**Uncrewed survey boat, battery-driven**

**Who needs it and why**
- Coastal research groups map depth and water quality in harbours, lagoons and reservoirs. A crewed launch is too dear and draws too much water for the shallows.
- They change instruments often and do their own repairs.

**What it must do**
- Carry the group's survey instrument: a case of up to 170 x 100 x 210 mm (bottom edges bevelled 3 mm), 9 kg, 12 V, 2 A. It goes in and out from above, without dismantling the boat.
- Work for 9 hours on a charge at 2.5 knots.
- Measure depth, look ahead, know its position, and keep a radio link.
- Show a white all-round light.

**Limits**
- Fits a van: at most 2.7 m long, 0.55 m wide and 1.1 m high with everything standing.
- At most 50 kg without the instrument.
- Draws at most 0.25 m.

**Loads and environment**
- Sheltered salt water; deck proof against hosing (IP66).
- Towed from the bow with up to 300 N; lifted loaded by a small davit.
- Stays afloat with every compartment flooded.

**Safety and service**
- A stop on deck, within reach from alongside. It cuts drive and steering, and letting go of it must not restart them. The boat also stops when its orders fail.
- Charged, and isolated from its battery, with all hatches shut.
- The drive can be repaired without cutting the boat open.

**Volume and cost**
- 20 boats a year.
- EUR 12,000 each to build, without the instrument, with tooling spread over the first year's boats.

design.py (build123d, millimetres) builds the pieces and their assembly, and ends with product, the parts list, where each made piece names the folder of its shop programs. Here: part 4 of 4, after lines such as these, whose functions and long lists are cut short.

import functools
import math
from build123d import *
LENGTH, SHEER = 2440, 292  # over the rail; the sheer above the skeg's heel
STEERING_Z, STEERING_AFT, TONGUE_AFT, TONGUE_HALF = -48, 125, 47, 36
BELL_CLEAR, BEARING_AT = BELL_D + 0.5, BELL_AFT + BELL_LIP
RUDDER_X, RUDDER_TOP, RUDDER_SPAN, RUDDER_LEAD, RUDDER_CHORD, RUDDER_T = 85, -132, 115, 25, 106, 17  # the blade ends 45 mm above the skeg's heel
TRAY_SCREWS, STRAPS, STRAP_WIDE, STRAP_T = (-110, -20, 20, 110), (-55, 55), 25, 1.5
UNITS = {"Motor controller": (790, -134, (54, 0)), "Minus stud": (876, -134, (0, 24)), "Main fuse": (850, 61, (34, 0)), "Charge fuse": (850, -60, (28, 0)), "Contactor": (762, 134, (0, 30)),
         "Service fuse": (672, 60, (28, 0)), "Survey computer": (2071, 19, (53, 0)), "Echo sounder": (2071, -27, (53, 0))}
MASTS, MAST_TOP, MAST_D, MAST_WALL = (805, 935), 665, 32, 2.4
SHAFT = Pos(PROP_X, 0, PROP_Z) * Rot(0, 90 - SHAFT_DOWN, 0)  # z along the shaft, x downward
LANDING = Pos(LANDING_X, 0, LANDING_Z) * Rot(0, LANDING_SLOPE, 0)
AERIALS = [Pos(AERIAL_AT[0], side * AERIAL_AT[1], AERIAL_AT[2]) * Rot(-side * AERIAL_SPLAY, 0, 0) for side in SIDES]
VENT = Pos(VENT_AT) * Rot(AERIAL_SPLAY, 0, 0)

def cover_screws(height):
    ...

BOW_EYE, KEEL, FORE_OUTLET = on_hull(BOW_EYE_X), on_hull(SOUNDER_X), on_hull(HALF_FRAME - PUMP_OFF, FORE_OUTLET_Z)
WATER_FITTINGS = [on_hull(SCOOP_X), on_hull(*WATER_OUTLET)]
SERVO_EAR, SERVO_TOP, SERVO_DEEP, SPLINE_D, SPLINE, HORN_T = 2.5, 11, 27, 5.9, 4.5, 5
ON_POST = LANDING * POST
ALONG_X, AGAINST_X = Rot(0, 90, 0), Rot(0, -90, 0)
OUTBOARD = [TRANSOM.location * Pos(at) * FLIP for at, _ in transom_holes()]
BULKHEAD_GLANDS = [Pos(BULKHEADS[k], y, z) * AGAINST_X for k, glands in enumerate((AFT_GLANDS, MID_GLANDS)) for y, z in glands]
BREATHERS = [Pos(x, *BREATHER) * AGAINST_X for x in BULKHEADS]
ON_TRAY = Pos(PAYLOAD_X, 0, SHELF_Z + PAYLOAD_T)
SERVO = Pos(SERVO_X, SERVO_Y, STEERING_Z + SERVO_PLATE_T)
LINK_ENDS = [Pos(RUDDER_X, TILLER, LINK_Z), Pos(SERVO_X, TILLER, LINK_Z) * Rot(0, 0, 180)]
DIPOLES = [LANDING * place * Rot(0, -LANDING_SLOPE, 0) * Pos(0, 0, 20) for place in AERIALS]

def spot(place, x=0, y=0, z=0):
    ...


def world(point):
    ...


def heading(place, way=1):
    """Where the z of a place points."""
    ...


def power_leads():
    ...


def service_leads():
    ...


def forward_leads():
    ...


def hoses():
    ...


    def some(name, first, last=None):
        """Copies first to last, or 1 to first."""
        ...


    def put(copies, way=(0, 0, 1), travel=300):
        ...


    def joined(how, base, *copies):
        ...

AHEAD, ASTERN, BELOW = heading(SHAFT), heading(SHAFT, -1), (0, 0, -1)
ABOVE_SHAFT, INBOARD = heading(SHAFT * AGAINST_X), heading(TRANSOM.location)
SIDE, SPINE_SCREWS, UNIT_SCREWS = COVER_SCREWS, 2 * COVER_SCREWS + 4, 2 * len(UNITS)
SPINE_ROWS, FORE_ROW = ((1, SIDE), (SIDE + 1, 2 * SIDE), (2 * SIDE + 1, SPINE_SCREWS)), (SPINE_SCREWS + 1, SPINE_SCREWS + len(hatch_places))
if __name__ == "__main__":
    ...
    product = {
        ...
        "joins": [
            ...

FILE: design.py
            *joined("press", "Sole-1", *some("Tee nut", 4)),  # held by their prongs
            *joined("glue", "Aft mast-1", "Mast foot-1", "Mast aerial-1", "Mast cap-1"), *joined("glue", "Fore mast-1", "Mast foot-2", "Mast aerial-2", "Lamp base-1"),
            *joined("glue", "Fin-1", "Pedestal neck-1"), *joined("glue", "Blade aerial-1", "Dipole-1"), *joined("glue", "Blade aerial-2", "Dipole-2"),
            # Bedded in marine sealant, which keeps the water out of their holes and is cut to take them off
            *joined("glue", "Hull-1", "Drain plug-1", "Thin nut-14", *some("Pump outlet", 2), "Water scoop-1", "Water outlet-1", "Transducer-1", *some("Eye bolt", 2)),
            *joined("glue", "Stem pad-1", "Eye bolt-3"), *joined("glue", "Mast stand-1", "Aft hatch-1", *some("Mast foot", 2)),
            *joined("glue", "Fore hatch-1", "Fin-1", *some("Blade aerial", 2)), *joined("glue", "Fin-1", "Camera-1"), *joined("glue", "Pedestal neck-1", "Pedestal head-1"),
            # On double-sided foam tape
            *joined("glue", "Electronics box-1", "Autopilot-1", "Radio modem-1", "Manual receiver-1"), *joined("glue", "Pedestal neck-1", "Satellite receiver-1"),
            *(join for base in ("Battery-1", "Battery tray-1") for join in joined("tie", base, *some("Battery strap", 2))),  # drawn tight by their cam buckles
            *(join for base in ("Payload tray-1", "Instrument shelf-1") for join in joined("tie", base, *some("Payload strap", 2))),
        ],
        "joints": [
            {"name": "propeller", "type": "hinge", "on": "hull", "moves": "shaft", "at": world(spot(SHAFT, z=BEARING_AT)), "axis": AHEAD},
            {"name": "servo", "type": "hinge", "on": "hull", "moves": "horn", "at": world(spot(SERVO, z=SERVO_TOP)), "axis": [0, 0, 1], "range": [-45, 45]},
            {"name": "rudder", "type": "hinge", "on": "hull", "moves": "rudder", "at": world((RUDDER_X, 0, STEERING_Z)), "axis": [0, 0, 1], "range": [-36.5, 36.5]},
            {"name": "pushrod", "type": "hinge", "on": "horn", "moves": "pushrod", "at": world(spot(LINK_ENDS[1], z=2.6)), "axis": [0, 0, 1]},
        ],
        "loops": [{"between": ["pushrod", "rudder"], "at": world(spot(LINK_ENDS[0], z=2.6)), "axis": [0, 0, 1]}],
        "drives": [
            {"joint": "propeller", "by": ["Motor-1", "Motor rotor-1"], "rated": 1.4, "peak": 2.8, "speed": 14400, "brake": False},
            {"joint": "servo", "by": ["Servo-1", "Servo output-1"], "rated": 2, "peak": 3.9, "speed": 300, "brake": False},
        ],
        "tools": [{"on": "Payload tray-1", "at": world(ON_TRAY.position), "payload_kg": 9}],
        "balances": True,  # afloat; ashore it lies in a cradle
        # Supply: battery 12.8 V 90 Ah > main fuse 80 A > isolator in the transom; all returns meet at the minus stud.
        # Drive rail, 12.8 V, 35 A (70 A peak), 10 mm2: isolator > contactor > motor controller > three phases, and the lead of the motor's Hall sensors and thermistor.
        #   The controller cuts the current back from 80 C, as when the boat makes too little way to feed the scoop.
        # Charging, 14.6 V, 10 A, 1.5 mm2: socket in the transom > charge fuse 15 A > main fuse; it works with the isolator off.
        # Service rail, 12.8 V, 12 A, 1.5 mm2: the contactor's live stud > service fuse 15 A > distribution board J1, where each branch has its own fuse:
        #   F1, 5 V 1.5 A: J13 > autopilot > radio modem (aft mast), manual receiver (fore mast), satellite receiver, and the motor controller's signal.
        #   F2, 6 V 5 A: second pole of relay K1 > converter > J6 > servo, with the autopilot's pulse.
        #   F3, 12.8 V 0.4 A: J11 stop switch > first pole of K1 > J5 contactor coil, and K1's own coil.
        #   F4, 12.8 V 0.1 A: J12 lamp.  F5 and F6, 12.8 V 2 A each: J2 mid pump, J3 fore pump.
        #   F7, 12.8 V 1.5 A: J4 > survey computer > echo sounder and transducer, camera, both blade aerials.  F8, 12.8 V 2 A: J10 > survey instrument.
        # The stop switch, or the watchdog U3 when orders fail, drops K1, and with it propeller and servo. K1 holds itself, so it stays off when the button is released,
        #   until the operator sends a new start order; U3 reports the stop to the autopilot, and takes a start only at zero throttle.
        # The probes on J7 (aft), J8 (mid) and J9 (fore) each have an input of U3, which reports the bay and runs that bay's pump only. The small aft bay is drained by its plug.
        # Data, green: autopilot > survey computer (position, heading, attitude and satellite time one way, depth and orders from the mobile network the other); survey instrument > computer.
        # Every lead from a hatch has slack, and a keyed plug at the box, under the pedestal or at the computer. Runs are tied every 200 mm
        # The last four runs are hoses, 10 x 13 from the pumps and 5 x 8 to and from the motor's jacket, clipped on both tails
        "cables": [*power_leads(), *service_leads(), *forward_leads(), *hoses()],
        "order": [
            {"put": ["Hull-1"]},
            put("Skeg-1", BELOW, 60), put("Stern tube-1", ASTERN, 440), put("Shaft log-1", AHEAD, 200), put("Bush-1", ASTERN, 30),
            put("Seal housing-1", AHEAD, 30), put("Grease nipple-1", ABOVE_SHAFT, 15), put("Lip seal-1", AHEAD, 15), put("Propeller shaft-1", ASTERN, 520),
            put("Collar-1", AHEAD, 60), put("Set screw-1", ABOVE_SHAFT, 15), put("Drive pin-1", heading(SHAFT * ALONG_X), 25), put("Propeller-1", ASTERN, 60),
            *(put(name, ASTERN, 20) for name in ("Wave washer-1", "Thick washer-5", "Propeller nut-1")),
            put("Transducer-1", heading(KEEL), 50), *(put(name, heading(KEEL, -1), 50) for name in ("Transducer washer-1", "Transducer nut-1")),
            put("Bow block-1", heading(BOW_EYE, -1), 40), put("Blind nut-1", heading(BOW_EYE, -1), 25), put("Stem pad-1", heading(BOW_EYE), 20), put("Eye bolt-3", heading(BOW_EYE), 40),
            put("Transom pad-1", INBOARD, 60), put("Drain plug-1", heading(OUTBOARD[5]), 25), put("Thin nut-14", INBOARD, 14),
            put(some("Stringer", 2)), put(["Aft bulkhead-1", "Mid bulkhead-1", "Bow bulkhead-1", "Half frame-1"]), put(some("Leak probe", 3)),
            {"group": "sole", "steps": [{"put": ["Sole-1"]}, put(some("Tee nut", 4), BELOW, 20)]}, put("@sole"),
            *(step for place, fitting, its_nut in ((WATER_FITTINGS[0], "Water scoop-1", "Fitting nut-1"), (WATER_FITTINGS[1], "Water outlet-1", "Fitting nut-2"), (FORE_OUTLET, "Pump outlet-2", "Thin nut-15"))
              for step in (put(fitting, heading(place), 50), put(its_nut, heading(place, -1), 50))),
            # The rudder tube, in its hole in the hull, places both step and shelf
            {"group": "steering", "steps": [{"put": ["Steering shelf-1"]}, put("Rudder tube-1", travel=100), put("Rudder step-1", BELOW, 40)]}, put("@steering"),
            put("Instrument shelf-1"), put([*some("Buoyancy block", 4), "Centre block-1"]),
            put([*some("Eye bolt", 2), "Pump outlet-1", "Charging socket-1", "Isolator seal-1"], heading(OUTBOARD[0]), 55), put([*some("Washer", 2), *some("Gland washer", 9, 10)], INBOARD, 40),
            put(some("Thin nut", 12, 13), INBOARD, 40), put(some("Lock nut", 2), INBOARD, 25),
            put([*some("Bulkhead gland", len(BULKHEAD_GLANDS)), "Hose gland-1", *some("Vent", 2, 4)], (-1, 0, 0), 30),
            put([*some("Gland washer", len(BULKHEAD_GLANDS)), "Hose washer-1", *some("Vent washer", len(BREATHERS))], (1, 0, 0), 15), put([*some("Thin nut", 4, 11), "Gland nut-1", *some("Vent nut", 2, 4)], (1, 0, 0), 15),
            {"group": "motor", "steps": [{"put": ["Motor-1", "Motor rotor-1"]}, put(["Shaft hub-1", "Coupling spider-1", "Motor hub-1"], ASTERN, 30), put("Set screw-4", ABOVE_SHAFT, 15)]},
            {"group": "drive", "steps": [
                {"put": ["Bell housing-1"]}, put(["Bearing outer ring-1", "Bearing inner ring-1"], AHEAD, 80), put("Bearing cap-1", AHEAD, 80), put(some("Cap screw", 3), AHEAD, 80),
                put("Collar-2", AHEAD, 80), put("@motor", AHEAD, 60), put("Motor bracket-1", ASTERN, 130), put(some("Motor screw", 4), ASTERN, 80)]},
            {"put": ["@drive"], "path": [[76 * v for v in AHEAD], [0, 0, 250]]}, {"put": some("Chock", 2), "in_place": "poured"},
            put(some("Thick washer", 4), travel=30), put(some("Bracket screw", 4), travel=30), put(some("Set screw", 2, 3), ABOVE_SHAFT, 40),
            put("Rudder bush-1", BELOW, 30), put("Rudder bush-2", travel=40), put("Rudder seal-1", travel=20), put(some("Stop pin", 2), travel=40),
            {"group": "rudder", "steps": [{"put": ["Rudder blade-1"]}, put("Rudder stock-1", travel=120), put(some("Rudder pin", 2), (0, 1, 0), 20)]}, put("@rudder", BELOW, 120),
            put("Thrust washer-1", travel=30), put("Tiller-1", travel=30), put("Set screw-5", (1, 0, 0), 15),
            put("Servo plate-1", travel=40), put(some("Short screw", UNIT_SCREWS + 1, UNIT_SCREWS + 4), travel=25), put(["Servo-1", "Servo output-1"], travel=50), put(some("Servo screw", 4), travel=25),
            put("Servo horn-1", travel=20), put("Servo screw-5", travel=20),
            {"group": "pushrod", "steps": [{"put": ["Pushrod-1"]}, put("Rod nut-1", (-1, 0, 0), 15), put("Rod nut-2", (1, 0, 0), 15), put("Rod end-1", (-1, 0, 0), 15), put("Rod end-2", (1, 0, 0), 15)]},
            put("@pushrod", travel=30), put(some("Link pin", 2), travel=20),
            {"put": ["Bilge pump-1"], "path": [[-16, 0, 0], [0, 0, 300]]}, put("Bilge pump-2"), put(some("Short screw", UNIT_SCREWS + 5, UNIT_SCREWS + 8), (-1, 0, 0), 20),
            put(["Battery tray-1", "Payload tray-1"]), put([*some("Tray screw", 2 * len(TRAY_SCREWS)), *some("Shelf screw", 4)], travel=50),
            put([f"{name}-1" for name in UNITS]), put(some("Short screw", UNIT_SCREWS), travel=70),
            {"group": "box", "steps": [
                {"put": ["Electronics box-1"]}, put(["Distribution board-1", "Autopilot-1", "Radio modem-1", "Manual receiver-1"], travel=70), put(some("Board screw", 4), travel=70),
                put(some("Box gland", 7), (0, 1, 0), 15), put(some("Box gland", 8, 14), (0, -1, 0), 15), put(some("Panel socket", 4), (1, 0, 0), 15)]},

            put(some("Rubber mount", 4), travel=30), put("@box"), put(some("Long screw", 4), travel=80), put("Box lid-1", travel=40), put(some("Lid screw", 4), travel=40),
            {"group": "deck", "steps": [{"put": ["Deck-1"]}, put("Port frame-1", BELOW, 120), put("Starboard frame-1", BELOW, 120),
                                        put("Fore coaming-1", heading(LANDING, -1), 190), put("Fore frame-1", heading(LANDING, -1), 150)]},
            put("@deck", travel=150), {"put": ["Rub rail-1"], "in_place": "wound"},  # one length, pushed over the flanges all round and butted at the stern
            put("Isolator-1", heading(OUTBOARD[3]), 75), put(some("Long screw", 12, 15), heading(OUTBOARD[3]), 25),
            put(["Battery-1", "Survey instrument-1"], travel=320), {"put": [*some("Battery strap", 2), *some("Payload strap", 2)], "in_place": "threaded"}, put(some("Plug", 4), (1, 0, 0), 15),
            {"group": "aft hatch", "steps": [
                {"put": ["Aft hatch-1"]}, put(["Mast stand-1", "Stop switch-1"], travel=60), put(some("Mast foot", 2), travel=110), put("Mast backing-1", BELOW, 50), put(some("Thin nut", 3), BELOW, 50),
                put(some("Mast clamp", 2), (0, -1, 0), 50), *(put(some(name, 4), (0, 1, 0), 20) for name in ("Lock washer", "Clamp screw")), put(some("Mast aerial", 2), travel=70),
                put(["Aft mast-1", "Fore mast-1"], travel=400), put("Mast cap-1", travel=25), put(["Lamp base-1", "Lamp lens-1"], travel=25)]},
            put("Port gasket-1", travel=50), put("Starboard gasket-1", travel=50), *(put(some("Hatch insert", a, b), heading(cover_screws(0)[a - 1]), 25) for a, b in SPINE_ROWS),
            put("@aft hatch", travel=80), *(put(some("Hatch screw", a, b), heading(cover_screws(0)[a - 1]), 25) for a, b in SPINE_ROWS),
            {"group": "fin", "steps": [
                {"put": ["Fin-1"]}, put("Camera-1", heading(ON_POST * ALONG_X), 45), put("Pedestal neck-1", heading(ON_POST), 30), put("Satellite receiver-1", heading(ON_POST), 20),
                put("Pedestal head-1", heading(ON_POST), 30), put(some("Long screw", 5, 7), heading(ON_POST, -1), 25)]},
            *({"group": f"aerial {k + 1}", "steps": [{"put": [f"Blade aerial-{k + 1}"]}, put(f"Dipole-{k + 1}", heading(place, -1), 170)]} for k, place in enumerate(DIPOLES)),
            {"group": "fore hatch", "steps": [
                {"put": ["Fore hatch-1"]}, put("Panel socket-5", heading(LANDING, -1), 40), put("Socket nut-1", heading(LANDING), 20), put("Plug-5", heading(LANDING, -1), 30),
                put("@fin", heading(ON_POST), 60), put(some("Short screw", UNIT_SCREWS + 9, UNIT_SCREWS + 11), heading(LANDING, -1), 50),
                *(step for k, place in enumerate(AERIALS) for step in (put(f"@aerial {k + 1}", heading(LANDING * place), 30), put(some("Long screw", 8 + 2 * k, 9 + 2 * k), heading(LANDING * place, -1), 50))),
                put("Vent-1", heading(LANDING * VENT), 30), put("Vent nut-1", heading(LANDING * VENT, -1), 40)]},
            put("Fore gasket-1", heading(LANDING), 70), put(some("Hatch insert", *FORE_ROW), heading(LANDING), 70),
            put("@fore hatch", heading(LANDING), 70), put(some("Hatch screw", *FORE_ROW), heading(LANDING), 350),
        ],
        "show": [
            {"move": {"propeller": 1080}, "seconds": 1.2, "steady": True},
            {"move": {"propeller": 2520, "servo": 45}, "seconds": 1.4, "steady": True},
            {"move": {"propeller": 4680, "servo": -45}, "seconds": 2, "steady": True},
            {"move": {"propeller": 6120, "servo": 0}, "seconds": 1.4, "steady": True},
        ],
        # The mass is an estimate: 54 kg afloat, less 9 kg of survey instruments
        "spec": {"grams": 45000, "size": [None, 458, SHEER + MAST_TOP], "volts": 12.8, "watts": 90, "run_hours": 9, "ip": 66,
                 "loads": [{"on": "Propeller-1", "newtons": 90, "way": AHEAD}, {"on": "Rudder blade-1", "newtons": 100, "way": [0, 1, 0]}, {"on": "Eye bolt-3", "newtons": 300, "way": [1, 0, 0]}]},
    }
